A state plant-protection service buys spraying aircraft by open tender for its district crews. It needs a battery-powered four-rotor drone (a quadcopter) that sprays field crops and orchards from its own tank. Crews work on wet, sloping or small plots where a tractor sinks, damages the crop or can't turn.

Two people drive the aircraft to the field in a van, set it up by hand without tools or loose parts, and fly it many times a day. They refill and change batteries between flights. It stands in dust and chemical drift, and is hosed down every evening. District workshops do the repairs, so parts that wear or break must come off singly with common hand tools. Crews must know how much liquid is left, and be able to change droplet size in flight to suit wind and crop.

The operating permit limits take-off mass. The vans' wheel arches limit the folded width, and the launch trailers limit the working footprint.

| Need | Target or limit |
|---|---|
| Quantity | 400 a year |
| Liquid carried | 50 L, 50 kg |
| Take-off mass | 100 kg at most |
| Mass to lift, without battery and liquid | 45 kg at most |
| Ready to fly, over the rotor tips | within 3.6 × 3.6 m |
| Folded, length × width × height | within 1,300 × 1,250 × 1,150 mm |
| Peak thrust at 100 kg | at least 1.8 times the weight |
| Spraying time at 100 kg, 20% of charge left | at least 6 min |
| Spray flow | at least 10 L/min |
| Droplets, set in flight | 80 to 180 µm |
| Swath | at least 9 m |
| Reading of liquid left | within 1 L |
| Clearance over stubble | at least 100 mm |
| Cleaning | daily hosing |

The designer's answer:

**Lifting 100 kg for six minutes**

At 100 kg each rotor carries 981 / 4 = 245 N in hover. The size of the rotors decides the battery, so I start there. I take 56-inch folding propellers, 1,422 mm across, on centres 1,600 mm apart fore and aft and 1,780 mm across. The tips pass with 178 mm between them, and the whole covers 3.02 × 3.20 m.

I expect 13 kW in hover. Pumps and atomizers add about 18 A, or 1.2 kW. A battery of 68.4 V and 30 Ah holds 2.05 kWh, so 80% of it lasts 2.05 × 0.8 / 14.2 × 60 = 6.9 min. With 1,200 mm rotors, hover power rises by 1,422 / 1,200 to 15.4 kW, and the time falls to 5.9 min. The smaller rotor loses on that.

The propellers sit directly on outrunner motors. Hover takes about 17 N m at 1,600 rpm against 20 rated; the peak is 36 N m. Peak thrust is 520 N a rotor, so 2,080 / 981 = 2.1 times the weight. Each pod is rolled 3° on its tube, so that thrust helps the yaw. Four rotors leave no reserve: if one motor stops, the aircraft comes down. So the flight controller holds each flight inside a set boundary, at up to 8 m/s and 10 m over the ground, and cuts the other motors if one stops. With half a second for that and 1.4 s to fall, the aircraft carries on for 8 × 1.9 = 15 m. The crew keep people out of the boundary and of 30 m round it, twice that distance. A thrown blade could fly farther, which the blade joints must rule out.

Each shaft runs in two sealed 6003 bearings. A blade of 230 g, with its mass centred near 0.3 m, pulls with 0.23 × 0.3 × 251² = 4.3 kN at 2,400 rpm. A steel bush clamped between two 7075 plates takes that pull, and a wave washer sets the folding friction separately. At 14 kN of clamping and a friction of 0.15, the bush's two ends hold 4.2 kN, about level with the pull. That is no margin against a thrown blade, so the bush's ends sit 1.5 mm deep in recesses in both plates, which take the pull without friction, at about 90 MPa on their walls. The joint needs an overspeed test.

**Arms longer than the body**

The rotor stands 795 mm from its hinge face, but the front and rear hinges are only 621 mm apart. On upright pins, the two arms of a side would fold into each other. Folded straight down, they would meet the ground, since they sit at 575 mm. I lean the pins 22.5°, so that the front arms fold back and down, the rear arms forward and up, and they pass. Folded, the aircraft measures about 1.10 × 1.13 × 1.00 m.

The lean has a price: lift now tries to open the rear joints. With the pod's roll, thrust gives 520 × 0.795 × sin 25.5° = 178 N m about the pin and motor torque adds 32. The arm's own weight takes off about 14, which leaves 196 N m.

A plain over-centre lever could hold this, but would lose its grip as it wears. I use a sprung hook that drops behind a pin by itself, then a captive M6 wing screw that forces the hook's 10° ramp onto that pin. Tightening to 1.5 N m gives about 1.25 kN at the screw. Through levers of 30 and 32 mm and the ramp, with friction of 0.1, that becomes roughly 4 kN. At 82 mm from the hinge pin it holds 330 N m. The ramp runs on 8° past shut to take up wear, and a ratchet and pawl stop the screw from backing off.

The larger part of the bending, 413 × cos 25.5° = 373 N m, goes through the faces and the hinge fingers. I have no simple sum for how they share it, so each new hinge design gets a proof load of 1.5 times the peak.

Hinge root and socket are milled from 7075 blanks, and the pins are hardened 420. The arm is a 50 × 46 mm carbon tube, glued and riveted. At the socket's mouth it sees 520 × 707 / 3,480 mm³ = 106 MPa. Power leads, signal lead and, at the rear, the spray hose and the atomizer's lead pass the fold in a 24 mm corrugated sleeve. The leads lie coiled in the tube, which gives the 70 mm that folding takes.

**A frame around the tank**

The tank sits between two 60 × 25 mm aluminium box beams, with the battery behind it. The liquid's centre is about 70 mm ahead of the middle and the battery's 217 mm behind: 50 × 70 = 3,500 against 13 × 217 = 2,820 kg mm, so they nearly balance. Milled corner blocks join the beams to channel-section end beams and carry the hinges. Sawn sections need no large tool at 400 a year; dowels in holes reamed to position fix the arms' angles.

The tank is HDPE, rotationally moulded with a 4 mm wall. That process makes the closed shape with its undercut shoulders in one piece, but can't form a good thread without inserts, so the filler neck is turned and welded on. Four feet stand in load cells on the beams, which gives the liquid reading. A float would be simpler, but slosh and tilt would upset it in so irregular a tank.

Bent-tube skids carry the weight. Covers and pod guards are moulded ASA, 2.5 mm thick, with drafted walls. Sheet forming would suit 400 covers a year, but it would thin the narrow antenna horns and the screw wells.

**Droplets independent of flow**

Pressure nozzles tie droplet size to flow. I choose a spinning disc under each rear rotor, because its speed sets the droplets while the pump sets the flow. For a 94 mm disc in water, d ≈ 3/ω × √(σ/ρD) gives 66 µm at 12,000 rpm and 200 µm near 4,000. That rule is for small flows; at several litres a minute it needs testing.

Each pump gives 7 L/min at 1.5 bar, against an estimated line loss of 1.2 bar. Bringing 0.117 kg/s to the rim's 59 m/s takes 0.117 × 59 × 0.047 = 0.32 N m; the motor is rated 0.33, which leaves 0.01 for drag and bearings. The 10 L/min asked for takes only 0.23, so at full speed the pumps must be held below 7 L/min each, or the motor must grow; full flow at full speed needs testing. The stalks swing up 75° for folding. A normally closed valve in each line keeps the tank from running out.

**Putting it together and keeping it running**

The frame goes together first, then skids with their road straps, sensors and decks. Arms are built on the bench and pinned on. The power board follows in a gasketed case with split cable seals, so that leads enter with their lugs on. Covers, tank, propellers and battery come last. The tank lifts out after four screws, two hoses and three plugs. A blade comes off after two bolts, since both hold the plate above it. An atomizer unplugs on its stalk. The battery drops into guides, and a sprung bolt locks it.

**Against the brief**

- Liquid, 50 L and 50 kg: the tank is sized for it, to be confirmed by filling; missed in flight for now, because of the mass.
- Take-off mass: **missed with a full tank**. My target for the empty aircraft is 48.4 kg, but my estimate of its parts adds up to 53.9 kg. A full tank makes 103.9 kg, so until 3.9 kg comes off, crews may load only 46.1 kg. The milled corner blocks, motor mounts and leg sockets weigh under 6 kg in all, so the tank, frame and covers must get lighter too, and whatever is thinned must pass a proof load; if that doesn't save enough, I must ask the buyer whether 46.1 L will do.
- Mass to lift: met by estimate, 53.9 − 13 = 40.9 kg against 45; to be confirmed by weighing.
- Footprint: met, 3.02 × 3.20 m within 3.6 × 3.6.
- Folded size: met, about 1,100 × 1,130 × 1,000 mm within 1,300 × 1,250 × 1,150.
- Thrust: 2.1 times against 1.8 on the motors' rating, for the ten seconds that the battery allows; to be tested, because the blade joints and arm hinges must prove that they bear it.
- Spraying time: met by estimate with a new battery, 6.9 min against 6; to be flown.
- Flow: met on the pumps' rating, 14 L/min against 10.
- Droplets, swath, liquid reading, hosing, dust and chemical drift: to be tested.
- Repairs with hand tools: met for blades, atomizers and tank, as above; missed for motors and speed controllers, whose leads need plugs at the pod that aren't in the model yet.
- Stubble clearance: met between the skids, 130 mm against 100 under the front radar.
- Setting up without tools: met. Without loose parts: met but for the filler cap, which comes right off and needs a tether; the arms' screws and latches are captive, and the road straps, which would otherwise come off, are looped round the skids at one end and buckle down on them for flight.
- Quantity: the processes suit 400 a year; the mould tools are not costed, which must be done before release.

Two weak spots remain. All drives at their peak draw about 630 A of the 650 A that the battery gives for ten seconds. They draw more as its voltage sags, so the flight controller must cap the total, and the thrust left under that cap has to be worked out. And the arms must be folded one side at a time: with both front or both rear arms folded first, the empty aircraft's centre of mass moves about 270 to 286 mm, at a height of about 630 mm. On a slope of 10° that counts as 286 + 630 × tan 10° = 397 mm. Short skids, which touch only to 288 mm, would leave it only 2 mm from tipping on the level. So the legs turn outward below their braces, and the skids touch to 421 mm, for 0.25 kg more. That holds to about 12°; on steeper ground only the crew's rule keeps the aircraft upright, so I must ask the buyer how steep the plots are, and lengthen the skids if they are steeper. The price is a longer lever: a landing on two toes at twice the weight bends each leg with 981 × 0.114 = 112 N m, or 142 MPa, close to what 6063-T6 bears, so the skids need a drop test. The model that follows doesn't have the lighter tank, frame and covers yet. The clips only park the folded arms, which must be strapped for the road.

design.py (build123d, millimetres) builds the pieces and their assembly, and ends with product, the parts list, where each made piece names the folder of its shop programs. Its other words: bodies: what moves as one, the first standing still; joins: how the copies of a body hold; joints: a tree, each at 0 in the pose drawn; stops: copies that meet at the end of a range; springs: their two ends; cables: drawn only; order: each copy with the way it comes from, and how far; show: about six seconds of the product at work; limbs: a latch, tab or flap that bends as part of its piece; carries: the load of its use; yearly: how many are made in a year; spec: the ratings, loads, sizes and flows of such a product; drives: what moves each axis; tools: tool points with their payload; balances: it walks, flies, swims or balances; tolerances: datums, sizes and fits that matter, by piece. Part 1 of 5:

FILE: design.py
"""Agricultural spraying quadcopter, 50 L: nose toward -x, battery toward +x, the filler cap on the left side (-y)."""

from functools import cache
from math import acos, asin, atan2, cos, degrees, hypot, radians, sin, sqrt, tan

from build123d import *


# ---------------------------------------------------------------- sizes
# Rotors and arms. In an arm's own frame x runs outward along the tube.
ROTOR_X, ROTOR_Y, ARM_Z = 800, 890, 575
ARM_ANGLE, ARM_LEN = 52, 795  # from the fore-and-aft line; hinge face to rotor axis
ROLL, FOLD = 22.5, 118  # the hinge pins lean, so that the front arms fold down and the rear arms up
TUBE_D, TUBE_WALL = 50, 2
MOTOR_TILT = 3  # each pod is rolled on its tube, so that its thrust helps the yaw
BLADE_SET = (66, -67, 110, -108)
BLADE_REST = ((2.5, -2.5), (0, 0), (1.5, -1), (0, 0))

# Frame
FRAME_Y, BEAM_X, BEAM_W, BEAM_H, BEAM_WALL, BEAM_R = 210, 262, 25, 60, 2.5, 1
BEAM_Y, BEAM_TOP, BEAM_BOTTOM = FRAME_Y - BEAM_W / 2, ARM_Z + BEAM_H / 2, ARM_Z - BEAM_H / 2
CORNER_L, CORNER_W, CORNER_FACE, CORNER_FLOOR = 61, 60, 66, 8
CORNER_POCKET, CORNER_WING = (5, 52, -2, 7.5), 88  # from, to, end, corner radius; how far its outer wall runs on along the end beam
TONGUE_L, TONGUE_PLAY, TONGUE_WAY, CORNER_WAY_X, LEAD_IN = 56, 0.1, 16, 20, 0.8
SIDE_SCREW_X, SIDE_SCREW_Z, TOP_SCREW_X = (222, 254), -17, (216, 240)
CHANNEL_X, CHANNEL_Y, CHANNEL_H, CHANNEL_W, CHANNEL_WALL = BEAM_X + CORNER_L, 188, 70, 25, 3
CHANNEL_SCREW_Y, CHANNEL_SCREW_Z, WINDOW_Y, WINDOW_D = (131, 178), 17, (66, 102), 30
RIVET_NUT, PRESS, SLIP = (7, 9, 11), {2: 0.02, 4: 0.02, 6: 0.02, 8: 0.03}, 0.03  # shank, head and length of an M5 rivet nut; how much smaller, or larger, the holes of dowels are reamed
BEAM_DOWEL, ROOT_DOWEL, ROOT_DOWEL_ANGLE = (8, 12), (4, 12), 67.5  # they key each corner to its end beam, and each hinge to its corner
DOWEL_POSITION = 0.04  # the zone in which the dowels' holes lie, so that each pair goes in
CLINCH = {3: (4.2, 6.3, 1.5), 4: (5.4, 7.9, 2), 6: (8.7, 11, 4)}  # self-clinching nuts, by thread: hole, body, height
CROSS_T, CROSS_WINDOW, CROSS_PITCH, BEAM_SLEEVE = 8, (78, 44), 86, (8, 5.5, BEAM_W - BEAM_WALL)
CLIP_X, CLIP_SCREW, CLIP_PLATE, CLIP_W, CLIP_WALL = 151, (16, 21), (46, 3), 21, 4
JAW_MOUTH, JAW_ROOTS, JAW_FLEX = (40, 132), (274, 226), (13.5, 11)  # where the jaw's two lips end, where they bend, and how far
JAW_TAPER = 1.6  # the jaw's wall thins by this from its floor to its mouth, so that the lips share the bending
DECK_T, DECK_X, DECK_SCREW_X, DECK_SCREW_Y = 2, 326, 337, (45, 150)
DECK_Z = BEAM_TOP - CHANNEL_H
FRONT_DECK = [(426, 0), (426, 49, 3), (467, 49, 3), (467, 80, 5), (426, 143, 5), (386, 153, 5), (346, 186, 5), (DECK_X, 186, 3)]
REAR_DECK = [(462, 0), (462, 82, 5), (418, 150, 5), (350, 186, 5), (DECK_X, 186, 3)]
GUIDE_X, GUIDE_PLAY, GUIDE_DROP, GUIDE_WINDOW = (169, 249), 0.4, 100, (56, 66)
SHEET_T, SHEET_R = 3, 3
BEND_ZONE = SHEET_T + SHEET_R

# Skids
SKID_D, SKID_WALL, SPLAY, RAKE = 28, 1.5, 10, 10.5
SKID_R = 62  # the tightest bend that this tube bears
TRACK, KNEE, FOOT_X, HUMP = 270, (360.8, 180), (618, 195), (105, 86)  # heights in the plane of the loop; with its bend, the outer corner touches the ground to 421
ROAD_STRAP, STRAP_BUCKLE = (25, 1, 1.2, 26), (32, 3, (8, 12))  # rolled up on the skid: width, thickness, pitch of its layers, half turns; the buckle's side, thickness and slots
LEG_SOCKET_H, LEG_END, LEG_BOLT = 69, 24, 52
LEG_SIDE, LEG_FRONT = ((-29, 21), (-5.5, 31.5)), ((-27, 19), -6.5)
LEG_SCREW_X, LEG_SCREW_Y = (278, 304), (159, 188)
BRACE_Z, BRACE_D, BRACE_WALL, BRACE_SHORT = 256, 20, 1.5, 17
TEE_WALL, TEE_SLEEVE, TEE_BRANCH, TEE_SCREW, TEE_BOLT, CLAMP_GAP = 3, 62, 48, (24, 20), 38, 0.5
SADDLE, SADDLE_SCREW = (42, 22, 13), 15.5

# Fold hinge: y points to the pin, z along it
ROOT_LEN, HEAD_LEN, SOCKET_LEN, SOCKET_D, TUBE_SEAT = 22, 34, 88, 58, 6
HINGE_W, HINGE_H, HINGE_CHAMFER, ROOT_PCD, ROOT_WAY, SOCKET_WAY, ROOT_CBORE = 60, 58, 14, 44, 25, 32, 9
PIN_Y, PIN_D, KNUCKLE_R, KNUCKLE_FLAT, FINGER, FINGER_PLAY = 40, 8, 9.5, 31.2, 11.4, 0.05
CATCH, LATCH_PIVOT, EAR_R, EAR_W, LATCH_W, LATCH_PLAY = (-10, -42), (22, -42), 7.5, 26, 12, 0.2
LATCH_TIP, LATCH_TIP_R, LATCH_DEPTH, HOOK_DEPTH, HEEL_X = (82, -47), 2, 14, 21, 3
HOOK_RAMP, HOOK_VALLEY, TAKE_UP, HOOK_BARB = 10, 6, 8, 6  # the ramp's angle; how far the latch turns on it before shut, and past shut until its heel lands; the barb's height over the catch
LOCK_X, LOCK_SCREW, LOCK_TURNS, KEEPER = 52, (6, 35), 9, (10, 3)  # the wing screw, and the thin nut that keeps it in the latch
RATCHET_R, RATCHET_TEETH, RATCHET_T = 17, 12, 3  # to the roots of its teeth
PAWL_Y, PAWL_W, PAWL_T, PAWL_R, PAWL_ROOT, PAWL_SCREWS = -57, 10, 0.6, 2.5, 14, (-10.5, -4)  # its root and screws are measured from its bend
PAWL_SLOPE, PAWL_PRESS, PAWL_LIFT, PAWL_PRONG, PAWL_TAB = 17, 0.5, 6, (1, -16), (47, 10)  # how it sits, how much flatter it is bent, and how far a finger lifts it
SPRING_X, SPRING_SEATS, SPRING_D, SPRING_WIRE, SPRING_COILS, SPRING_FREE = 39, (-27.5, -47.5), 8.5, 1, 7, 23.5
RIVET_X, RIVET_D, SPOT_Z, WAY_BREAK, SLEEVE_D, SLEEVE_END = 70, 4.9, 28.4, 2, 24, 125  # the leads pass the fold in a corrugated sleeve

# Pod: origin where the rotor's axis crosses the tube's
MOUNT_X, CLAMP_END, MOUNT_W, MOUNT_TOP, RIB_Z = (-148, 34), -72, 62, 30, 10
LUG_W, LUG_Z, CLAMP_SCREW_X, CLAMP_SCREW_Z, POD_BOLT_X, SLIT = 28, (-28, -40), (-136, -84), -34, -110, 2
TUBE_END, LEAD_SLOT, MOTOR_PCD, MOTOR_SEAT_Z, MOUNT_HOLE, POD_BOLT_FIT = -74, (-55, 36, 22), 49, 23, 30, 5.1
BASE_PILOT, PILOT_DEPTH = 40, 2
GUARD_POST, GUARD_POST_L = (24, 27), 45
GUARD_WAY = (17, 16)  # where the lead of an atomizer leaves the floor, and the hole, which passes its socket
GUARD_WALL, GUARD_R, GUARD_RIM, GUARD_FLOOR_R, COLLAR_TOP, LAMP_X, LAMP_D = 2.5, 86, 29.5, 54, (76.5, 53), 36, 16
GUARD_FLOOR = RIB_Z - GUARD_POST_L - GUARD_WALL
GUARD_NECK, GUARD_CHIN, GUARD_BROW = [(CLAMP_END - 10, 36), (-32, 76)], ((CLAMP_END, 22, GUARD_FLOOR), (-0.4, 0.7, -0.6)), 18  # its two flats on each side, and where the upper one ends
GUARD_VENT, GUARD_VENT_PITCH, GUARD_VENT_Z, GUARD_PORT, COLLAR_VENT = 3.5, 12, (12, 2, -17, -26), 7, 4
ESC_X, ESC_W, ESC_H, ESC_SEAT, ESC_SCREWS = (-146, -80), 88, 42, 32, ((-136, 24), (-92, -24))
BEARING = (17, 35, 10)  # 6003-2RS
BASE_FOOT = MOUNT_TOP - PILOT_DEPTH
BEARING_Z = (BASE_FOOT, 76)
BASE_D, BASE_FLANGE, BASE_WAIST, BASE_TOP, BASE_LIP = 62, 45, 50, 88, 31
STATOR_BORE, STATOR_D, STATOR_Z, STATOR_SEAT = 46, 138, (60, 85), 45.95  # its seat leaves room for retaining compound
BELL_D, RING_ID, RING_Z, BELL_WEB, BELL_TOP, BELL_HUB, HUB_Z, HUB_PCD = 150, 145, (56, 91), 96, 99, 56, (89, 102), 40
BELL_SKIRT, BELL_SPIGOT, BELL_BOSS, VENTS, VENT_W, BALANCE_R = 139, 86, 22.5, 18, 16, 60
RING_PIN, RING_PINS = (2, 5), 3  # cross pins back up the glue of the magnet ring
SHAFT_HEAD, SHAFT_WASHER, WASHER_HOLE = (24, 3), (22, 3), 6.6

# Propeller, 56 x 20 inch. Rows: radius, leading and trailing edge ahead of the pivot's line, thickness, rise, twist
BLADE_PIVOT, BLADE_ROOT_D, BLADE_ROOT_H, BLADE_BUSH, BLADE_SWING = 46, 34, 15, 16, (-125.7, 127.1)
LOWER_T, UPPER_T, THRUST_D, THRUST_T, BUSH_SEAT = 10, 6, 30, 1.5, 1.5  # the ends of each bush sit so deep in both plates
WAVE_WASHER, WAVES, WAVE_FREE, WAVE_GAP = (30, 17, 0.4), 3, 1.4, 1  # a thin wave spring, which presses with 145 N in its gap
BLADE_Z = HUB_Z[1] + LOWER_T + THRUST_T + BLADE_ROOT_H / 2
BLADE_ROWS = [(55, 13, -13, 12, 0, 0), (85, 15, -19, 11, 0, 4), (115, 22, -43, 11, 3, 14), (150, 27, -57, 10, 6, 19), (190, 28, -58, 10, 7, 20), (245, 27, -56, 9, 7, 18),
              (320, 25, -51, 8, 6, 14), (400, 22, -47, 7, 3, 11.5), (480, 19, -43, 6, -1, 9.5), (560, 15, -39, 5, -6, 8), (625, 11, -38, 4, -11, 7.5), (675, 5, -38, 3, -16, 7), (711, -7, -39, 2, -21, 6.5)]

# Atomizer: origin on the stalk's pivot
STALK_Z, STALK_LEAN, STALK_STOW, STALK_W, STALK_WALL, STALK_R, STALK_ENDS = -66, 7, 75, 22, 1.5, 5, (12, -154)
CHEEK_L, CHEEK_W, CHEEK_R, STOP_R, STOP_D, STOP_L, FRICTION_T = 64, 36, 23, 15, 6, 32, 1.6
PLUG_END, PLUG_CAP = -22, 2
COUPLER_D, COUPLER_Z, COUPLER_THREAD, TIE_Z, TIE = (15, 18), (-2, -40, -90), (12, 1, 8), (-56, -74), (4.8, 1.2)  # the atomizer's M12 socket and plug, on the stalk's outer face, and the ties that hold them
COUPLER_X = (STALK_W + COUPLER_D[1]) / 2
STALK_LEAD, STALK_SLOT = (-102, -136), (26, 10)  # between these heights the motor's lead slants into the stalk, through a slot
CHEEK_Y = STALK_W / 2 + FRICTION_T
ATOM_D, ATOM_TOP, ATOM_JOINT, ATOM_STEP, ATOM_END, ATOM_SCREW_R, ATOM_SEAT = 52, -140, -160, -192, -222, 21.5, -152
ATOM_GROOVES, ATOM_GROOVE = (-170, -178), (1.5, 0.5)
ATOM_BORE, ATOM_FLOOR, ATOM_MOTOR, ATOM_MOTOR_SCREW, FEED_Z, FEED_R, FEED_THREAD = 37, -205, (35, 40), 12.5, -212, 12, (10, 1)
FEED_FACE, FEED_SPOT, FEED_RING, RING_GROOVE, ELBOW = 22.5, 18, (10, 1.5), (2.05, 1.15), (12, 22)  # the spot face, the O-ring and its groove
DISC_D, DISC_Z, DISC_T, DISC_HUB, DISC_SHAFT, DISC_FLAT, VANES, VANE_H, LID_EYE = 94, -240, 2.5, 13, 6, 2.5, 24, 2.5, 17

# Tank: plans are (x, y) of the right half from front to rear, profiles (x, z) or (y, z)
TANK_WALL, TANK_ROUND, TANK_DRAFT = 4, 16, 1.5  # with 50 L, the wall bears 4.6 MPa at most
SHOULDER_Z, TANK_TOP = 612, 794
TANK_PLAN = [(-279, 0), (-279, 104), (-162, 208), (90, 208), (152, 146), (152, 0)]
TANK_RIDGE = [(-277, 685), (-230, 742), (-110, TANK_TOP), (105, TANK_TOP), (150, 742)]
TANK_EAVE = [(186, TANK_TOP), (205, 750)]
BELLY_PLAN = [(-254, 88), (-186, 164), (125, 164)]
BELLY_SIDE = [(-254, 660), (-250, 400), (-212, 250), (28, 203), (70, 305), (74, 478, 30), (122, 524), (125, 660)]
GROOVE_W, GROOVE_Z = 96, 748
PANEL_AT, PANEL, PANEL_DEPTH, PANEL_SLOPE = (-53, 388), (120, 226), 2, 30  # a sunk field that stiffens each flank
FRONT_PANEL_Z, FRONT_PANEL = 450, (90, 180)  # and one in the front, which runs out below, where the mould draws
NECK_AT, NECK_TILT, NECK_H = (-26, -118), 10, 30
NECK_D, NECK_BORE, NECK_THREAD_L, FILLER_D = 112, 94, 15, 92
STRAINER_D, STRAINER_SEAT, VENT_D = 98, 2, 8
CAP_D, CAP_H, CAP_T, CAP_LUG, CAP_LUGS = 117, 21, 3, 7, 6
CAP_THREAD, THREAD_DEPTH, THREAD_FLANK, THREAD_GROOVE, THREAD_PLAY = 6, 2.5, 15, 2.6, 0.4  # pitch, depth, flank angle, width of the groove's floor, room over the crests
GASKET_T, GASKET_SQUEEZE = 3, 1  # closed-cell foam, in the cap and on the board's case
CELL_X, CELL_Y, CELL_SIZE, CELL_SCREWS, CELL_POCKET = (-143, 72), 192, (70, 24, 22), (-29, -17), 86
CELL_SEAT, FOOT_NECK, FOOT_HEAD, FOOT_STUD = (22, 14, 13), (8, 6), (13, 5.5), 14  # where each cell has its seat, its diameter and depth; the foot that stands in it
SHOE_W, SHOE_T = 20, 8  # the bar between each cell and the tank
OUTLET_X, OUTLET_D, OUTLET_FLANGE, OUTLET_THREAD, OUTLET_L, OUTLET_SEAL, SEAL_SQUEEZE = -8, 32, (44, 4), 26.4, 10, (36, 27, 2), 0.3  # G 3/4
INSERT_AT, INSERT_D, INSERT_L, INSERT_RIM, INSERT_FLANGE = (62, 52), 12, 12, 20, 3
PUMP_PLATE, PUMP_WINDOW, PUMP_AT, PUMP_SCREW_Y, METER_SCREW_Y = (220, 66, -180, 24), (56, 190), (-11, -34), (62, 96), 38
FILTER_PORT, PUMP_INLET, PUMP_OUTLET, METER_PORT, IMPELLER_D = (32, 10, -22), (11, 20, 0), (46, -44, 0), (16, 52, 14), 54
HOSE_D, HOSE_BORE, PORT_D, PORT_DEPTH, VALVE_L, VALVE_COIL = 10, 7, 15, 12, 36, (22, 34, 14)  # every port is a push-in socket for the hose

# Covers: plans are (distance from the middle, y) of the right half
COVER_WALL, COVER_DRAFT, COVER_ROUND, SKIRT_LEAN = 2.5, 2, 5, 6
SEAM_Z, TAIL_Z, NOTCH_X = 603, 612, 354
CHIN_Z, CHIN_LEAN, SKIRT_HOLE = 572, 16, (122, 580, 4)  # below this crease the skirt falls back more steeply
BEAD, WING_BEADS, VALLEY_BEAD = (4, 1.2), ((234, 312), (188, 198)), ((432, 138), (372, 146))  # radius and height of the lid's ribs, and where they run
SKIRT_Z = DECK_Z - DECK_T - COVER_WALL
NOSE_PLAN = [(494, 0), (489, 88), (442, 160), (340, 190)]
WING_PLAN = [(430, 0), (430, 142), (346, 209), (200, 209)]
NOSE_BACK = [(286, 0), (286, 117), (226, 172), (226, 260)]
CROWN_ARC = [(494, 624), (400, 668), (260, 684)]
VALLEY = ((454, 122, 622), (0.2, 0.22, 1), (0.1, 1, 0.7))  # beside the crown: a point of its crease, and the normals of its floor and of the crown's flank
WING_ROOF, WING_EAVE = [(410, 606), (335, 641), (200, 653)], [(172, 653), (208, 622)]
HORN_AT, HORN_D, HORN_TOP, RTK_STUD = (338, 166), 36, 676, 8
PUCK_X, PUCK_D, PUCK_Z = 328, 64, 672
CAMERA_AT, CAMERA_W, CAMERA_D, CAMERA_TOP, CAMERA_SCREW = (474, 533), 88, 56, 568, (412, 30)
SKIRT_OPENING, SKIRT_SCREW = [(420, 0), (420, 118), (400, 138), (300, 148)], (362, 160)
TAIL_PLAN = [(476, 0), (472, 86), (426, 158), (348, 211), (230, 211)]
TAIL_ROOF, TAIL_EAVE = [(474, 606), (405, 650), (345, 666), (230, 672)], [(140, 672), (208, 636)]
TAIL_BACK = [(346, 0), (346, 92), (288, 106), (288, 170), (260, 170), (260, 260)]
SHORT_POST, FRONT_POST, REAR_POST, POST_L = (337, 128), (438, 116), (448, 55), (25, 80)

# Electrics
BATTERY_X, BATTERY_W, BATTERY_Z = (158, 276), 270, (331, 650)
GUIDE_Y, BATTERY_SEAT, BATTERY_HEAD, HANDLE_X = BATTERY_W / 2 + GUIDE_PLAY, BEAM_TOP + SHEET_T, 12, (222, 240)
BOLT_X, BOLT_H, BOLT_D, BOLT_STEM, BOLT_TRAVEL = sum(TOP_SCREW_X) / 2, 14, 10, 6, 7  # the battery's catch, on the right guide
BOLT_Y, CATCH_Y, CATCH_FOOT, CATCH_BOSS, KNOB = (141, 184), (149, 208), (36, 5), (15, 22), (10, 6.5, 20, 11.5)  # its bolt's nose, its housing, and its knob to DIN 466
SOCKET_SCREW, SOCKET_LEAD = (38, 590), (14, 576)
CASE_X, CASE_Y, CASE_R, CASE_WALL, CASE_DRAFT, CASE_FLANGE = (358, 440), 124, (7, 12), 2.5, 1, (3.5, 3)  # the power board's sealed case
CASE_POSTS, CASE_POST_L, CASE_EAR, CASE_STOP, CASE_LID = [(353, 38), (445, 38), (385, 129)], 55, 4.5, 3.5, 2
CASE_FLOOR, CASE_RIM = DECK_Z + 0.5, DECK_Z + CASE_POST_L + CASE_FLANGE[1]
FEED_D, POWER_D, PHASE_D, ATOMIZER_D, SIGNAL_D, SENSOR_D = 10, 6, 5, 7, 4.5, 2.5  # leads of 25, 10 and 6 mm2; of 4 x 1.5 mm2; of four to eight thin cores; screened
WINDOW_SEAL, FEED_SEAL, SMALL_SEAL, SEAL_GRIP, POWER_WAY, SIGNAL_WAY, END_SEAL_AT, END_WAY = 25, 20, 16, 0.7, (4.5, -4), (4, 5), (412, 579), 3  # the case's split seals, how far their holes squeeze them, and where the leads lie in them
BOARD_X, BOARD_SIZE, BOARD_T, BOARD_LIFT, BOARD_INSERT = sum(CASE_X) / 2, (74, 238), 3.2, 14, (4, 6)
BOARD_HOLES = [(i * 31, y) for i in (-1, 1) for y in (-72, 0, 72)]
TERMINAL_X, TERMINAL_H, BATTERY_TERMINAL, FRONT_TERMINALS, REAR_TERMINALS = 5, (14, 18), 14, (58, 74), (94, 110)  # the row stands 41 mm behind the seals, which leaves room for the lugs
TERMINAL_W, TERMINAL_THREAD = (10, 16), (6, 10)  # a rotor's terminal, and the battery's
LUGS = ((11, 1.1, 17, 4.5, 8), (18, 1.5, 26, 7.5, 11))  # DIN 46234 6-10 and 10-25: ring, sheet, from the hole to the barrel's end, the barrel's bore and length
PRESS_PINS, PRESS_PITCH, PRESS_HOLE, PRESS_PIN = (4, 6), 2.54, 1.5, 1.13  # the square of pins under a rotor's terminal, and under the battery's
PLUG_ROW_X, PLUG_H, PLUG_PEG = 27, 18, (3, 8, 3)  # the pegs of the atomizers' sockets: where, and how thick
PLUGS = {"flight trunk": -14, "payload trunk": -30, "meter": -43, "battery": 13, "radar": 28, "light": 42, "left rotor": -58, "right rotor": 58, "left pump": -85, "right pump": 85, "left atomizer": -104, "right atomizer": 104}
AUTOPILOT_X, AUTOPILOT, DAMPER_AT, DAMPER_H = 378, (52, 68, 22), (20, 40), 10
MODULES = {"CAN hub": ((392, 92), (56, 50, 18)), "Radio receiver": ((392, -80), (56, 34, 15)), "RTK module": ((392, -116), (48, 30, 14))}
WHIP_AT, GROMMET_AT, REAR_GROMMET_AT, GROMMET_D = (356, 134), (362, 57), (385, 146), 16
LAMP_BAR, LAMP_FOOT_Y, RADAR_D, RADAR_Z = (46, 300, 54), 85, 76, 130

# ---------------------------------------------------------------- helpers
LOW = (Align.CENTER, Align.CENTER, Align.MIN)
CUT = Mode.SUBTRACT
SIDES = (-1, 1)


def block(x0, x1, y0, y1, z0, z1, mode=Mode.ADD):
    (x0, x1), (y0, y1), (z0, z1) = sorted((x0, x1)), sorted((y0, y1)), sorted((z0, z1))
    return add(Solid.make_box(x1 - x0, y1 - y0, z1 - z0, Plane((x0, y0, z0))), mode=mode)


def rod(at, along, d, length, mode=Mode.ADD):
    return add(Solid.make_cylinder(d / 2, length, Plane(at, z_dir=along)), mode=mode)


def bore(at, along, d, depth):
    return rod(at, along, d, depth, CUT)


def figure(points, plane=Plane.XY):
    """A polygon as a sketch; a corner (x, y, r) is rounded."""
    points = list(points)
    if sum(a[0] * b[1] - b[0] * a[1] for a, b in zip(points, points[1:] + points[:1])) < 0:
        points.reverse()
    with BuildSketch(plane) as outline:
        Polygon(*[p[:2] for p in points], align=None)
        for p in points:
            if len(p) > 2 and p[2]:
                fillet(outline.vertices().sort_by_distance((p[0], p[1], 0))[0], p[2])
    return outline.sketch


def whole(half):
    """A plan from its right half."""
    return [*half, *[(p[0], -p[1], *p[2:]) for p in reversed(half) if p[1]]]


def turned(profile, mode=Mode.ADD):
    """Revolves an outline of (radius, z) about z."""
    return revolve(figure(profile, Plane.XZ), Axis.Z, mode=mode)


def walls(plan, z, lean):
    """Facets through the edges of a plan at height z; they lean in toward the top, or toward the bottom if lean is negative."""
    way = 1 if plan[0][0] > plan[-1][0] else -1
    out = [Vector(b[1] - a[1], a[0] - b[0], 0).normalized() * way for a, b in zip(plan, plan[1:])]
    return [((*a, z), n + Vector(0, 0, tan(radians(lean)))) for a, n in zip(plan, out)]


def roofs(profile, across):
    """Facets through the edges of a side profile (across "y") or a front profile (across "x"), looking up."""
    out = []
    for (a, za), (b, zb) in zip(profile, profile[1:]):
        run, rise = (b - a, zb - za) if b > a else (a - b, za - zb)
        out.append(((a, 0, za), Vector(-rise, 0, run)) if across == "y" else ((0, a, za), Vector(0, -rise, run)))
    return out


def level(z, way=1):
    return [((0, 0, z), Vector(0, 0, way))]


def trim(facets, inset=0):
    """Cuts the part in hand back to each facet and to its mirror image."""
    for (x, y, z), normal in facets:
        for side in SIDES if abs(normal.Y) > 1e-6 else (1,):
            n = Vector(normal.X, normal.Y * side, normal.Z).normalized()
            split(bisect_by=Plane(Vector(x, y * side, z) - n * inset, z_dir=n), keep=Keep.BOTTOM)


def faceted(facets, inset=0):
    with BuildPart() as body:
        block(-700, 700, -400, 400, -200, 1000)
        trim(facets, inset)
    return body.part


def softened(facets, radius, inset=0):
    """The faceted body with all its edges rounded."""
    with BuildPart() as body:
        add(faceted(facets, radius))
        offset(amount=radius - inset, kind=Kind.ARC)
    return body.part


def creases(part, edges=None, least=3):
    """The edges at which two faces meet at an angle."""
    faces = part.faces()
    sharp = []
    for edge in part.edges() if edges is None else edges:
        pair = [f for f in faces if any(edge.is_same(e) for e in f.edges())]
        if len(pair) == 2 and pair[0].normal_at(edge @ 0.5).get_angle(pair[1].normal_at(edge @ 0.5)) > least:
            sharp.append(edge)
    return sharp


def lug(centre, radius, *feet):
    """A sketch: an eye with a straight web down to each foot."""
    with BuildSketch() as outline:
        with Locations(centre):
            Circle(radius)
        for foot, other in zip(feet, feet[1:] + ((centre[0], feet[0][1]),) if len(feet) == 1 else feet[::-1]):
            way, reach = atan2(foot[1] - centre[1], foot[0] - centre[0]), acos(radius / hypot(foot[0] - centre[0], foot[1] - centre[1]))
            touch = way + reach * (1 if (foot[0] - other[0]) * (centre[1] - foot[1]) > 0 else -1)
            add(figure([foot, (centre[0] + radius * cos(touch), centre[1] + radius * sin(touch)), centre, other]))
    return outline.sketch


def ring(outer, inner, z0, z1):
    with BuildPart() as part:
        rod((0, 0, z0), (0, 0, 1), outer, z1 - z0)
        bore((0, 0, z0), (0, 0, 1), inner, z1 - z0)
    return part.part


def mirrored(shape, plane):
    with BuildPart() as part:
        add(shape.mirror(plane))
    return part.part


def polar(radius, count, start=0):
    return [(radius * cos(radians(start + 360 * k / count)), radius * sin(radians(start + 360 * k / count))) for k in range(count)]


def corners(x, y):
    return [(i * x, j * y) for i in SIDES for j in SIDES]


def facing(point, way):
    """The place of a screw or nut whose own z points this way."""
    return Location(Plane(tuple(point), z_dir=tuple(way)))


def spot(place, x=0, y=0, z=0):
    return (place * Pos(x, y, z)).position


def heading(place, x=0, y=0, z=0):
    return spot(place, x, y, z) - place.position


X, Y, Z = Vector(1, 0, 0), Vector(0, 1, 0), Vector(0, 0, 1)

# ---------------------------------------------------------------- skeleton
ARMS = {"front left": (-1, -1), "front right": (-1, 1), "rear left": (1, -1), "rear right": (1, 1)}
OUT = [Vector(i * cos(radians(ARM_ANGLE)), j * sin(radians(ARM_ANGLE)), 0) for i, j in ARMS.values()]
HAND = [-i * j for i, j in ARMS.values()]  # seen from above, +1 turns anticlockwise
POD = [Location(Plane((i * ROTOR_X, j * ROTOR_Y, ARM_Z), x_dir=out, z_dir=Z)) * Rot(hand * MOTOR_TILT, 0, 0) for (i, j), out, hand in zip(ARMS.values(), OUT, HAND)]
TO_PIN = [Z.cross(out) * i * j * cos(radians(ROLL)) + Z * i * sin(radians(ROLL)) for (i, j), out in zip(ARMS.values(), OUT)]
HINGE = [Location(Plane(pod.position - out * ARM_LEN, x_dir=out, z_dir=out.cross(pin))) for pod, out, pin in zip(POD, OUT, TO_PIN)]
UPPER = [i * j for i, j in ARMS.values()]  # which end of each hinge's z is the upper one
ROTOR = [pod * Rot(0, 0, angle) for pod, angle in zip(POD, BLADE_SET)]
BLADES = [[rotor * Rot(0, 0, turn) * Pos(BLADE_PIVOT, 0, BLADE_Z) * Rot(0, 0, rest) for turn, rest in zip((0, 180), pair)] for rotor, pair in zip(ROTOR, BLADE_REST)]
STALK = [pod * Pos(0, 0, STALK_Z) * Rot(0, STALK_LEAN, 0) for pod in POD[2:]]
FRONT, REAR = Rot(0, 0, 180), Location()  # covers, decks and end beams are drawn toward +x
CORNER = Vector(BEAM_X, FRAME_Y, ARM_Z)
ROOT_FACE = spot(HINGE[3], -ROOT_LEN) - CORNER

FOLDED = HINGE[3] * Pos(0, PIN_Y, 0) * Rot(0, 0, FOLD) * Pos(0, -PIN_Y, 0)
FOLD_WAY = heading(FOLDED, 1)
STOWED = FOLDED.position + FOLD_WAY * ((CLIP_X - FOLDED.position.X) / FOLD_WAY.X)  # where the folded tube crosses its clip

LEG_WAY = Vector(sin(radians(RAKE)), cos(radians(RAKE)) * sin(radians(SPLAY)), -cos(radians(RAKE)) * cos(radians(SPLAY)))
SKID_NORMAL = Vector(0, cos(radians(SPLAY)), sin(radians(SPLAY)))
SKID = [Rot(0, 0, turn) * Location(Plane((0, TRACK, SKID_D / 2), x_dir=-X, z_dir=SKID_NORMAL)) for turn in (180, 0)]


def on_leg(z):
    """The point of the rear right leg at this height."""
    knee = spot(SKID[1], -KNEE[0], KNEE[1])
    return knee + LEG_WAY * ((z - knee.Z) / LEG_WAY.Z)


def at_corner(point, i, j):
    return Vector(point.X * i, point.Y * j, point.Z)


LEG_TOP, BRACE = on_leg(BEAM_BOTTOM), on_leg(BRACE_Z)
TEE_ANGLE = degrees(asin(LEG_WAY.Y))
NECK = Location((*NECK_AT, TANK_TOP), (NECK_TILT, 0, 0))
TANK_BACK = Location(Plane(((BELLY_SIDE[4][0] + BELLY_SIDE[5][0]) / 2, 0, (BELLY_SIDE[4][1] + BELLY_SIDE[5][1]) / 2), x_dir=Y,
                           z_dir=(BELLY_SIDE[5][1] - BELLY_SIDE[4][1], 0, BELLY_SIDE[4][0] - BELLY_SIDE[5][0])))  # x across, y up, z out
TANK_FALL = (BELLY_SIDE[3][1] - BELLY_SIDE[2][1]) / (BELLY_SIDE[3][0] - BELLY_SIDE[2][0])
OUTLET = Location(Plane((OUTLET_X, 0, BELLY_SIDE[2][1] + TANK_FALL * (OUTLET_X - BELLY_SIDE[2][0])), x_dir=(1, 0, TANK_FALL), z_dir=(-TANK_FALL, 0, 1)))
PUMP_BRACKET = TANK_BACK * Pos(0, 0, INSERT_FLANGE)
PUMP = [PUMP_BRACKET * Pos(0, PUMP_PLATE[2] + PUMP_AT[1], PUMP_AT[0]) * Rot(-90, 0, 0) * Rot(0, 0, turn) for turn in (180, 0)]  # x outward, z up
METER = PUMP_BRACKET * Pos(0, 0, SHEET_T)
CELLS = [Pos(x, j * CELL_Y, BEAM_TOP) * Rot(0, 0, turn) for j in SIDES for x, turn in zip(CELL_X, (0, 180))]  # their free ends point to the tank's middle
FEET = [cell * Pos(CELL_SEAT[0], 0, CELL_SIZE[2]) * Rot(180, 0, 0) for cell in CELLS]
VALVES = [METER * Location(Plane((i * METER_PORT[0], -METER_PORT[1], METER_PORT[2]), x_dir=X * i, z_dir=-Y)) for i in SIDES]
CAMERA = FRONT * Pos(CAMERA_AT[0], 0, CAMERA_AT[1])
BOARD = Pos(BOARD_X, 0, DECK_Z + BOARD_LIFT)


# ---------------------------------------------------------------- frame
# A hole is (point, way in, diameter, depth), then its countersink if it has one; a tapped one has its thread ("M5", "M10x1") in place of the diameter.
def drill(holes):
    for point, way, size, depth, *sink in holes:
        d = float(str(size).lstrip("M").split("x")[0])
        bore(point, way, d, depth)
        for head in sink:
            add(Solid.make_cone(head / 2, d / 2, (head - d) / 2, Plane(point, z_dir=way)), mode=CUT)


def beam_holes(side):
    outer, top, wall, seat = side * BEAM_W / 2, BEAM_H / 2, BEAM_WALL, (RIVET_NUT[0], BEAM_WALL, RIVET_NUT[1])
    holes = [((i * x, outer, SIDE_SCREW_Z), Y * -side, 5.5, wall) for i in SIDES for x in SIDE_SCREW_X]
    holes += [((i * x, 0, top), -Z, 5.5, wall) for i in SIDES for x in TOP_SCREW_X]
    holes += [((x + way * step, side * (CELL_Y - BEAM_Y), top), -Z, *seat) for x, way in zip(CELL_X, (1, -1)) for step in CELL_SCREWS]
    for i in SIDES:
        for x, z in corners(*CLIP_SCREW):
            if i > 0 > x:  # these two go through a sleeve, and on into the cross member
                holes += [((CLIP_X + x, outer, z), Y * -side, BEAM_SLEEVE[0] + 0.2, wall), ((CLIP_X + x, -outer, z), Y * side, 5.5, wall)]
            else:
                holes.append(((i * CLIP_X + x, outer, z), Y * -side, *seat))
    return holes


def side_beam(side):
    with BuildPart() as beam:
        with BuildSketch(Plane.YZ):
            RectangleRounded(BEAM_W, BEAM_H, BEAM_R)
            Rectangle(BEAM_W - 2 * BEAM_WALL, BEAM_H - 2 * BEAM_WALL, mode=CUT)
        extrude(amount=BEAM_X, both=True)
        drill(beam_holes(side))
    return beam.part


@cache
def make_left_beam():
    return side_beam(-1)


@cache
def make_right_beam():
    return side_beam(1)


@cache
def make_beam_sleeve():
    return ring(*BEAM_SLEEVE[:2], 0, BEAM_SLEEVE[2])


def root_holes():
    """The face that takes the hinge: the way for the leads, and eight threads, of which a hinge uses every other one."""
    across = Z.cross(OUT[3])
    return [(ROOT_FACE, -OUT[3], ROOT_WAY, 30)] + [(ROOT_FACE + across * v + Z * w, -OUT[3], "M6", 15.5) for v, w in polar(ROOT_PCD / 2, 8, ROLL)]


def corner_dowels():
    """Reamed: for the end beam's dowels, and for the hinge's, rolled up or down."""
    across, (d, length) = Z.cross(OUT[3]), ROOT_DOWEL
    angles = [radians(roll + k * ROOT_DOWEL_ANGLE) for roll in (ROLL, -ROLL) for k in SIDES]
    holes = [((CORNER_L, y - FRAME_Y, 0), -X, BEAM_DOWEL[0] - PRESS[BEAM_DOWEL[0]], CORNER_L - CORNER_POCKET[1]) for y in CHANNEL_SCREW_Y]
    return holes + [(ROOT_FACE + (across * cos(a) + Z * sin(a)) * ROOT_PCD / 2, -OUT[3], d + SLIP, length / 2 + 2) for a in angles]


def corner_holes():
    middle, side, top = -BEAM_W / 2, -BEAM_WALL - TONGUE_PLAY, BEAM_H / 2 - BEAM_WALL - TONGUE_PLAY
    holes = [((CORNER_WAY_X, CORNER_POCKET[2] - 10, 0), Y, ROOT_WAY - 1, 32)] + root_holes()
    holes += [((x - BEAM_X, side, SIDE_SCREW_Z), -Y, "M5", 12) for x in SIDE_SCREW_X]
    holes += [((x - BEAM_X, middle, top), -Z, "M5", 12) for x in TOP_SCREW_X]
    holes += [((CORNER_L, y - FRAME_Y, k * CHANNEL_SCREW_Z), -X, "M8", CORNER_L - CORNER_POCKET[1]) for y in CHANNEL_SCREW_Y for k in SIDES]
    return holes + [((x - BEAM_X, y - FRAME_Y, -BEAM_H / 2), Z, 5.5, CORNER_FLOOR) for x in LEG_SCREW_X for y in LEG_SCREW_Y]


def tongue_way():
    return ((-TONGUE_L, -BEAM_W / 2, 0), X, TONGUE_WAY, TONGUE_L + CORNER_WAY_X)


@cache
def make_corner_block():
    """Rear right and front left. Its tongue lies in the side beam and its wing on the end beam; the leads turn in its pocket."""
    across, (x0, x1, end, radius) = Z.cross(OUT[3]), CORNER_POCKET
    far, near = ROOT_FACE - across * ((CORNER_L - ROOT_FACE.X) / -across.X), ROOT_FACE + across * CORNER_FACE / 2
    heel, inset = near - OUT[3] * (near.X / OUT[3].X), BEAM_WALL + TONGUE_PLAY
    with BuildPart() as corner:
        extrude(figure([(0, -CORNER_W), (x1, -CORNER_W, radius), (x1, -CORNER_WING), (CORNER_L, -CORNER_WING), (far.X, far.Y, 2), (near.X, near.Y, 2), (0, heel.Y)]), BEAM_H / 2, both=True)
        block(-TONGUE_L, 0, -inset, inset - BEAM_W, inset - BEAM_H / 2, BEAM_H / 2 - inset)
        chamfer(corner.edges().group_by(Axis.X)[0], LEAD_IN)
        extrude(figure([(x0, -CORNER_WING), (x1, -CORNER_WING), (x1, end, radius), (x0, end, radius)], Plane.XY.offset(CORNER_FLOOR - BEAM_H / 2)), BEAM_H, mode=CUT)
        drill([tongue_way(), *corner_holes(), *corner_dowels()])
        for point, way, d, depth in corner_holes()[:2]:  # where the two ways meet, their drills leave their points
            add(Solid.make_cone(d / 2, 0, d / 2 / tan(radians(59)), Plane(Vector(point) + way * depth, z_dir=way)), mode=CUT)
    return corner.part


@cache
def make_corner_block_mirrored():
    return mirrored(make_corner_block(), Plane.XZ)


def channel_holes():
    """Origin: the middle of the channel's back. Both ends of the aircraft take the same drilling."""
    mid, top, wall = BEAM_TOP - CHANNEL_H / 2, CHANNEL_H / 2, CHANNEL_WALL
    holes = []
    for j in SIDES:
        holes += [((0, j * y, ARM_Z - mid + k * CHANNEL_SCREW_Z), X, 8.4, wall) for y in CHANNEL_SCREW_Y for k in SIDES]
        holes += [((0, j * y, ARM_Z - mid), X, WINDOW_D, wall) for y in WINDOW_Y]
        holes += [((0, j * SOCKET_SCREW[0], SOCKET_SCREW[1] - mid), X, 5.5, wall), ((0, j * SOCKET_LEAD[0], SOCKET_LEAD[1] - mid), X, FEED_SEAL, wall)]
        holes += [((DECK_SCREW_X - CHANNEL_X, j * y, -top), Z, CLINCH[4][0], wall) for y in DECK_SCREW_Y]
        holes += [((SHORT_POST[0] - CHANNEL_X, j * SHORT_POST[1], top), -Z, CLINCH[4][0], wall), ((HORN_AT[0] - CHANNEL_X, j * HORN_AT[1], top), -Z, CLINCH[6][0], wall)]
    return holes


def channel_dowels():
    return [((0, j * y, ARM_Z - BEAM_TOP + CHANNEL_H / 2), X, BEAM_DOWEL[0] + SLIP, CHANNEL_WALL) for j in SIDES for y in CHANNEL_SCREW_Y]


@cache
def make_end_beam():
    with BuildPart() as beam:
        block(0, CHANNEL_W, -CHANNEL_Y, CHANNEL_Y, -CHANNEL_H / 2, CHANNEL_H / 2)
        block(CHANNEL_WALL, CHANNEL_W, -CHANNEL_Y, CHANNEL_Y, CHANNEL_WALL - CHANNEL_H / 2, CHANNEL_H / 2 - CHANNEL_WALL, CUT)
        drill(channel_holes() + channel_dowels())
    return beam.part


CROSS_HALF = FRAME_Y - BEAM_W


def cross_holes():
    return [((i * CROSS_HALF, y, CROSS_T / 2), X * -i, "M5", 15) for i, y in corners(1, CLIP_SCREW[1])]


@cache
def make_cross_member():
    with BuildPart() as member:
        with BuildSketch():
            Rectangle(2 * CROSS_HALF, BEAM_H)
            with GridLocations(CROSS_PITCH, 0, 4, 1):
                RectangleRounded(*CROSS_WINDOW, 10, mode=CUT)
        extrude(amount=CROSS_T)
        drill(cross_holes())
    return member.part


JAW = (STOWED.Z - ARM_Z, STOWED.Y - FRAME_Y)
JAW_SLANT = hypot(FOLD_WAY.Y, FOLD_WAY.Z) / abs(FOLD_WAY.X)
JAW_LONG = CLIP_W * JAW_SLANT + TUBE_D * (hypot(1, JAW_SLANT) - 1)  # the tube lies aslant, so the jaw is oval


def on_jaw(angle, radius):
    return (JAW[0] + radius * cos(radians(angle)), JAW[1] + radius * sin(radians(angle)))


LIP_ROOTS = [on_jaw(angle, (TUBE_D + CLIP_WALL + JAW_LONG * abs(FOLD_WAY.Z * cos(radians(angle)) + FOLD_WAY.Y * sin(radians(angle))) / hypot(FOLD_WAY.Y, FOLD_WAY.Z)) / 2) for angle in JAW_ROOTS]


def clip_outline():
    """A strut with three windows, and a jaw that the folded tube snaps into and that takes 70 N to leave; y stands out from the beam."""
    thick, wall, slant = CLIP_PLATE[1], CLIP_WALL, degrees(atan2(FOLD_WAY.Y, FOLD_WAY.Z))
    low, high, under, over = Vector(-14, thick), Vector(22, thick), Vector(*on_jaw(232, TUBE_D / 2 + 6)), Vector(*on_jaw(264, TUBE_D / 2 + 3))
    with BuildSketch() as outline:
        add(figure([(low.X, 1), (high.X, 1), (high.X, high.Y), (over.X, over.Y), JAW, (under.X, under.Y), (low.X, low.Y)]))
        for start, end in ((0.01, 0.29), (0.32, 0.61), (0.64, 1.2)):
            window = [a + (b - a) * t + X * (k * wall) for a, b, t, k in ((low, under, start, 1), (high, over, start, -1), (high, over, end, -1), (low, under, end, 1))]
            add(figure([(p.X, p.Y) for p in window]), mode=CUT)
        with Locations(on_jaw(270, JAW_TAPER / 2)):
            SlotCenterToCenter(JAW_LONG, TUBE_D + 2 * wall - JAW_TAPER + 0.2, rotation=slant)
        with Locations(JAW):
            SlotCenterToCenter(JAW_LONG, TUBE_D + 0.2, rotation=slant, mode=CUT)
        add(figure([JAW, on_jaw(JAW_MOUTH[0], 60), on_jaw(90, 80), on_jaw(JAW_MOUTH[1], 60)]), mode=CUT)
    return outline.sketch


@cache
def clip_body():
    """Drafted from its middle plane to both sides."""
    (width, thick), lean = CLIP_PLATE, tan(radians(0.5))
    half = [(0, BEAM_H / 2), (width / 2, BEAM_H / 2 - 0.3, 4)]
    with BuildPart() as strut:
        extrude(Plane.YZ * clip_outline(), CLIP_W / 2, dir=X)
        draft(strut.faces().filter_by(Axis.X, reverse=True), Plane.YZ, 0.6)
    with BuildPart() as clip:
        extrude(figure([(x * i, y * j, *r) for i, j, way in ((1, 1, 1), (1, -1, -1), (-1, -1, 1), (-1, 1, -1)) for x, y, *r in half[::way] if x or way > 0]), thick + 1)
        for i in SIDES:
            split(bisect_by=Plane((i * (CLIP_SCREW[0] - 4), 0, thick), z_dir=(i * lean, 0, 1)), keep=Keep.BOTTOM)
        add([strut.part, strut.part.mirror(Plane.YZ)])
    return clip.part


def clip_holes():
    return [((x, y, 0), Z, 5.5, CLIP_PLATE[1] + 0.1) for x, y in corners(*CLIP_SCREW)]


@cache
def make_arm_clip():
    with BuildPart() as clip:
        add(clip_body())
        drill(clip_holes())
    return clip.part


def module_screws(name):
    (x, y), (length, _, _) = MODULES[name]
    return [(x + i * (length / 2 - 4), y) for i in SIDES]


def deck_nuts(front):
    """(x, y, thread) of its clinch nuts, with x from the middle of the aircraft."""
    if not front:
        return [(x, j * y, 4) for x, y in CASE_POSTS for j in SIDES]
    small = [(AUTOPILOT_X + x, y) for x, y in corners(*DAMPER_AT)] + [at for name in MODULES for at in module_screws(name)]
    return [(x, y, 3) for x, y in small] + [(x, j * y, 4) for x, y in (SKIRT_SCREW, CAMERA_SCREW) for j in SIDES]


def deck_holes(front):
    plain = [(FRONT_POST, 4.5), (WHIP_AT, 6.5), (GROMMET_AT, GROMMET_D)] if front else [(REAR_POST, 4.5), (REAR_GROMMET_AT, GROMMET_D)]
    plain += [((DECK_SCREW_X, y), 4.5) for y in DECK_SCREW_Y]
    return [(x, j * y, d) for (x, y), d in plain for j in SIDES] + [(x, y, CLINCH[thread][0]) for x, y, thread in deck_nuts(front)]


def deck(plan, front):
    with BuildPart() as plate:
        extrude(figure([(x - DECK_X, *rest) for x, *rest in whole(plan[1:])]), DECK_T)
        drill([((x - DECK_X, y, 0), Z, size, DECK_T) for x, y, size in deck_holes(front)])
    return plate.part


@cache
def make_front_deck():
    return deck(FRONT_DECK, True)


@cache
def make_rear_deck():
    return deck(REAR_DECK, False)


def angle(flat, flange, width):
    """Sheet on z = 0 from y = flat to 0, folded down at y = 0 (its outer face) for the flange's length."""
    t, r = SHEET_T, SHEET_R
    with BuildPart() as sheet:
        extrude(figure([(flat, 0), (flat, t), (0, t, r + t), (0, t - flange), (t, t - flange), (t, 0, r)], Plane.YZ), width / 2, both=True)
    return sheet.part


GUIDE_MID, GUIDE_FLAT = sum(GUIDE_X) / 2, FRAME_Y - 2 - GUIDE_Y


def guide_holes():
    return [(i * (x - GUIDE_MID), BEAM_Y - GUIDE_Y) for i in SIDES for x in TOP_SCREW_X]


@cache
def make_battery_guide():
    with BuildPart() as guide:
        add(angle(GUIDE_FLAT, GUIDE_DROP, GUIDE_X[1] - GUIDE_X[0]))
        drill([((x, y, 0), Z, 5.5, SHEET_T) for x, y in guide_holes()])
        with BuildSketch(Plane.XZ):
            with Locations((0, -GUIDE_DROP / 2)):
                RectangleRounded(*GUIDE_WINDOW, 8)
        extrude(amount=-SHEET_T, mode=CUT)
    return guide.part


BOLT_SPRING = (BOLT_Y[1], BOLT_Y[1] + SPRING_SEATS[0] - SPRING_SEATS[1])


def catch_holes():
    """The bolt's stepped bore, its stem's hole, and the two screws'."""
    mouth = (0, CATCH_Y[0], BOLT_H)
    steps = [(mouth, Y, BOLT_D + 0.1, BOLT_Y[1] + BOLT_TRAVEL - CATCH_Y[0]), (mouth, Y, SPRING_D + 0.3, BOLT_SPRING[1] - CATCH_Y[0])]
    return steps, [((0, CATCH_Y[1], BOLT_H), -Y, BOLT_STEM + 0.2, CATCH_Y[1] - BOLT_SPRING[1])] + [((x - BOLT_X, BEAM_Y, CATCH_FOOT[1]), -Z, 5.5, CATCH_FOOT[1]) for x in TOP_SCREW_X]


@cache
def make_catch_housing():
    with BuildPart() as housing:
        for width, height in (CATCH_FOOT, CATCH_BOSS):
            block(-width / 2, width / 2, *CATCH_Y, 0, height)
        drill(sum(catch_holes(), []))
    return housing.part


BOLT_END, BOLT_RELIEF = CATCH_Y[1] + KNOB[3] - 0.5, (3.8, 2)
BOLT_PROFILE = [(2, BOLT_END), (2.5, BOLT_END - 0.5), (2.5, CATCH_Y[1]), (BOLT_STEM / 2, CATCH_Y[1]), (BOLT_STEM / 2, BOLT_Y[1]), (BOLT_D / 2, BOLT_Y[1]), (BOLT_D / 2, BOLT_Y[0] + 1), (BOLT_D / 2 - 1, BOLT_Y[0])]

@cache
def make_catch_bolt():
    """The battery's ramp pushes it back, and it springs out over the battery's ledge. The knob, tight on its shoulder, stands off the housing until then."""
    with BuildPart() as bolt:
        turned([(0, BOLT_END), *BOLT_PROFILE, (0, BOLT_Y[0])])
        add(ring(BOLT_STEM, BOLT_RELIEF[0], CATCH_Y[1], CATCH_Y[1] + BOLT_RELIEF[1]), mode=CUT)
    return bolt.part


@cache
def make_catch_knob():
    hub, step, rim, height = KNOB
    with BuildPart() as knob:
        turned([(2.5, 0), (hub / 2, 0), (hub / 2, step), (rim / 2, step), (rim / 2, height), (2.5, height)])
    return knob.part


# ---------------------------------------------------------------- landing gear
def skid_points():
    """The corners of the loop's centre line, in its own plane."""
    end = (SKID[1].inverse() * Pos(LEG_TOP + LEG_WAY * LEG_END)).position
    half = [(end.X, end.Y), (-KNEE[0], KNEE[1]), (-FOOT_X[0], 0), (-FOOT_X[1], 0), (-HUMP[0], HUMP[1])]
    return half + [(-x, y) for x, y in reversed(half)]


def skid_holes():
    bolt = (SKID[1].inverse() * Pos(LEG_TOP + LEG_WAY * LEG_BOLT)).position
    return [((i * bolt.X, bolt.Y, SKID_D / 2), -Z, 5.5, SKID_D) for i in SIDES]


@cache
def make_skid():
    with BuildPart() as skid:
        with BuildLine() as path:
            FilletPolyline(*skid_points(), radius=SKID_R)
        with BuildSketch(Plane(path.wire() @ 0, z_dir=path.wire() % 0)):
            Circle(SKID_D / 2)
            Circle(SKID_D / 2 - SKID_WALL, mode=CUT)
        sweep(path=path.wire())
        drill(skid_holes())
    return skid.part


@cache
def make_road_strap():
    """Origin on the skid's axis. Its sewn eye keeps it on the skid; for flight its 1.8 m are rolled up round the hump and buckled."""
    (width, thick, pitch, halves), (side, plate, slot) = ROAD_STRAP, STRAP_BUCKLE
    rails = []
    for start in (SKID_D / 2, SKID_D / 2 + thick):  # half circles about two centres in turn, which run on into each other
        rail = []
        for k in range(halves):
            r, middle, way = start + k * pitch / 2, k % 2 * pitch / 2, 1 - k % 2 * 2
            rail.append([Vector(-width / 2, middle + y, z) for y, z in ((way * r, 0), (0, way * r), (-way * r, 0))])
        rails.append(rail)
    inner, outer = rails
    loop = [Edge.make_three_point_arc(*points) for points in inner] + [Edge.make_line(inner[-1][2], outer[-1][2])]
    loop += [Edge.make_three_point_arc(*points[::-1]) for points in reversed(outer)] + [Edge.make_line(outer[0][0], inner[0][0])]
    top = SKID_D / 2 + thick + (halves - 2) * pitch / 2
    with BuildPart() as strap:
        extrude(Face(Wire(loop)), width, dir=X)
        block(-side / 2, side / 2, -side / 2, side / 2, top - thick / 2, top + plate)
        for j in SIDES:
            block(-width / 2 - 0.5, width / 2 + 0.5, j * slot[0], j * slot[1], top - thick / 2, top + plate, CUT)
    return strap.part


LEG_OUTLINE = [(LEG_FRONT[0][0], 0), (LEG_FRONT[1], -LEG_SOCKET_H), (LEG_FRONT[0][1] + LEG_SOCKET_H * tan(radians(SPLAY)), -LEG_SOCKET_H), (LEG_FRONT[0][1], 0)]
LEG_SKIN = LEG_FRONT[0][1] * cos(radians(SPLAY))  # from the leg's axis to the socket's outer face
LEG_BORE = SKID_D + 0.2


LEG_SEAT = (LEG_WAY * (LEG_SOCKET_H + 8), -LEG_WAY, LEG_BORE, LEG_SOCKET_H + 8 - LEG_END)


def leg_socket_holes():
    head = LEG_WAY * LEG_BOLT + SKID_NORMAL * LEG_SKIN
    return [(head, -SKID_NORMAL, 5.5, LEG_SKIN), (LEG_WAY * LEG_BOLT, -SKID_NORMAL, "M5", 24)] + [((x - LEG_TOP.X, y - LEG_TOP.Y, 0), -Z, "M5", 11) for x in LEG_SCREW_X for y in LEG_SCREW_Y]


@cache
def make_leg_socket():
    (top0, top1), (low0, low1) = LEG_SIDE
    with BuildPart() as socket:
        extrude(figure(LEG_OUTLINE, Plane.YZ), 40, both=True)
        extrude(figure([(top0, 0), (top1, 0), (low1, -LEG_SOCKET_H), (low0, -LEG_SOCKET_H)], Plane.XZ), 40, both=True, mode=Mode.INTERSECT)
        drill([LEG_SEAT, *leg_socket_holes()])
    return socket.part


@cache
def make_leg_socket_mirrored():
    return mirrored(make_leg_socket(), Plane.XZ)


BRACE_HALF, TEE_BOSS = BRACE.Y - BRACE_SHORT, BRACE_D / 2 + TEE_WALL + 0.5


def brace_holes():
    return [((BRACE_D / 2, 0, k * (BRACE.Y - TEE_BOLT)), -X, 4.2, BRACE_D) for k in SIDES]


@cache
def make_brace():
    with BuildPart() as brace:
        add(ring(BRACE_D, BRACE_D - 2 * BRACE_WALL, -BRACE_HALF, BRACE_HALF))
        drill(brace_holes())
    return brace.part


def tee_screws(hand):
    return [(TEE_SCREW[0] + y * tan(radians(TEE_ANGLE)), hand * y) for y in (-TEE_SCREW[1], TEE_SCREW[1])]


def tee_outside(hand):
    """Half of the clamp between leg and brace: x along the brace, the leg near y."""
    leg, lean = Vector(sin(radians(TEE_ANGLE)), hand * cos(radians(TEE_ANGLE)), 0), Z * tan(radians(2))
    with BuildPart() as tee:
        rod(leg * -TEE_SLEEVE, leg, SKID_D + 2 * TEE_WALL, 2 * TEE_SLEEVE)
        rod((0, 0, 0), X, BRACE_D + 2 * TEE_WALL, TEE_SLEEVE)
        low, high = (leg * (k * (TEE_SLEEVE / 2 - 2)) for k in SIDES)
        (xa, ya), (xb, yb) = tee_screws(hand)
        extrude(figure([(low.X, low.Y), (xa + 5, ya - hand * 8, 6), (TEE_BRANCH - 2, -hand * 10), (TEE_BRANCH - 2, hand * 10), (xb + 5, yb + hand * 8, 6), (high.X, high.Y)]), CLAMP_GAP + TEE_WALL)
        add(Solid.make_cone(5.2, 5, TEE_BOSS, Plane((TEE_BOLT, 0, 0))))
        for end, way in ((leg * TEE_SLEEVE / 2, leg), (leg * -TEE_SLEEVE / 2, -leg), (X * TEE_BRANCH, X)):
            split(bisect_by=Plane(end, z_dir=way + lean), keep=Keep.BOTTOM)
        split(bisect_by=Plane.XY.offset(CLAMP_GAP))
    return tee.part


def tee_hollows(hand):
    leg = Vector(sin(radians(TEE_ANGLE)), hand * cos(radians(TEE_ANGLE)), 0)
    return [Solid.make_cylinder(SKID_D / 2, 2 * TEE_SLEEVE, Plane(leg * -TEE_SLEEVE, z_dir=leg)), Solid.make_cylinder(BRACE_D / 2, TEE_SLEEVE, Plane.YZ)] + [
        Solid.make_cylinder(2.25, TEE_BOSS, Plane((x, y, 0))) for x, y in tee_screws(hand) + [(TEE_BOLT, 0)]]


def tee_half(hand):
    with BuildPart() as tee:
        add(tee_outside(hand))
        for hollow in tee_hollows(hand):
            add(hollow, mode=CUT)
    return tee.part


@cache
def make_tee_half():
    return tee_half(1)


@cache
def make_tee_half_mirrored():
    return tee_half(-1)


def saddle_section():
    with BuildSketch() as section:
        add(figure([(-SADDLE[0] / 2, CLAMP_GAP), (SADDLE[0] / 2, CLAMP_GAP), (SADDLE[0] / 2, SADDLE[2], 1), (-SADDLE[0] / 2, SADDLE[2], 1)]))
        Circle(BRACE_D / 2, mode=CUT)
    return section.sketch


def saddle_holes():
    return [((i * SADDLE_SCREW, SADDLE[2], 0), -Y, 4.5, SADDLE[2] - CLAMP_GAP) for i in SIDES]


@cache
def make_saddle():
    with BuildPart() as saddle:
        extrude(saddle_section(), SADDLE[1] / 2, both=True)
        drill(saddle_holes())
    return saddle.part


# ---------------------------------------------------------------- fold hinge and latch
def hinge_section():
    w, h, c = HINGE_W / 2, HINGE_H / 2, HINGE_CHAMFER
    return figure([(w, -h), (w, h), (c - w, h), (-w, h - c), (-w, c - h), (c - w, -h)], Plane.YZ)


def knuckle(length):
    """A finger's outline, its web running to the far end of its half."""
    with BuildSketch() as outline:
        add(lug((0, PIN_Y), KNUCKLE_R, (length, HINGE_W / 2)))
        add(figure([(0, 0), (-length, 0), (-length, KNUCKLE_FLAT), (0, KNUCKLE_FLAT)]), mode=CUT)
    return outline.sketch


def prism(outline, z0, z1, mode=Mode.ADD):
    return extrude(outline.moved(Pos(0, 0, z0)), z1 - z0, dir=Z, mode=mode)


def ears(pin, length):
    for k in SIDES:
        prism(lug(pin, EAR_R, (0, -HINGE_W / 2), (length, -HINGE_W / 2)), *sorted((k * (LATCH_W / 2 + LATCH_PLAY), k * EAR_W / 2)))


def pin_holes(ear):
    """Reamed for slip fits: the hinge pin's, and that of the pin between the ears."""
    return [((0, PIN_Y, HINGE_H / 2), -Z, PIN_D, HINGE_H), ((*ear, EAR_W / 2), -Z, PIN_D, EAR_W)]


def hinge_root_holes():
    """Counterbores, and the holes that go through."""
    spots = polar(ROOT_PCD / 2, 4, 45)
    return [((0, y, z), -X, 11, ROOT_CBORE) for y, z in spots], [((0, 0, 0), -X, ROOT_WAY, ROOT_LEN, ROOT_WAY + 2 * WAY_BREAK)] + [((-ROOT_CBORE, y, z), -X, 6.6, ROOT_LEN - ROOT_CBORE) for y, z in spots]


def root_dowels():
    d, length = ROOT_DOWEL
    return [((-ROOT_LEN, ROOT_PCD / 2 * cos(radians(ROOT_DOWEL_ANGLE)), k * ROOT_PCD / 2 * sin(radians(ROOT_DOWEL_ANGLE))), X, d - PRESS[d], length / 2) for k in SIDES]


@cache
def make_hinge_root():
    with BuildPart() as root:
        extrude(hinge_section(), -ROOT_LEN)
        for k in SIDES:
            prism(knuckle(-ROOT_LEN), k * FINGER - FINGER / 2 + FINGER_PLAY, k * FINGER + FINGER / 2 - FINGER_PLAY)
        ears(CATCH, -ROOT_LEN)
        drill(sum(hinge_root_holes(), pin_holes(CATCH) + root_dowels()))
    return root.part
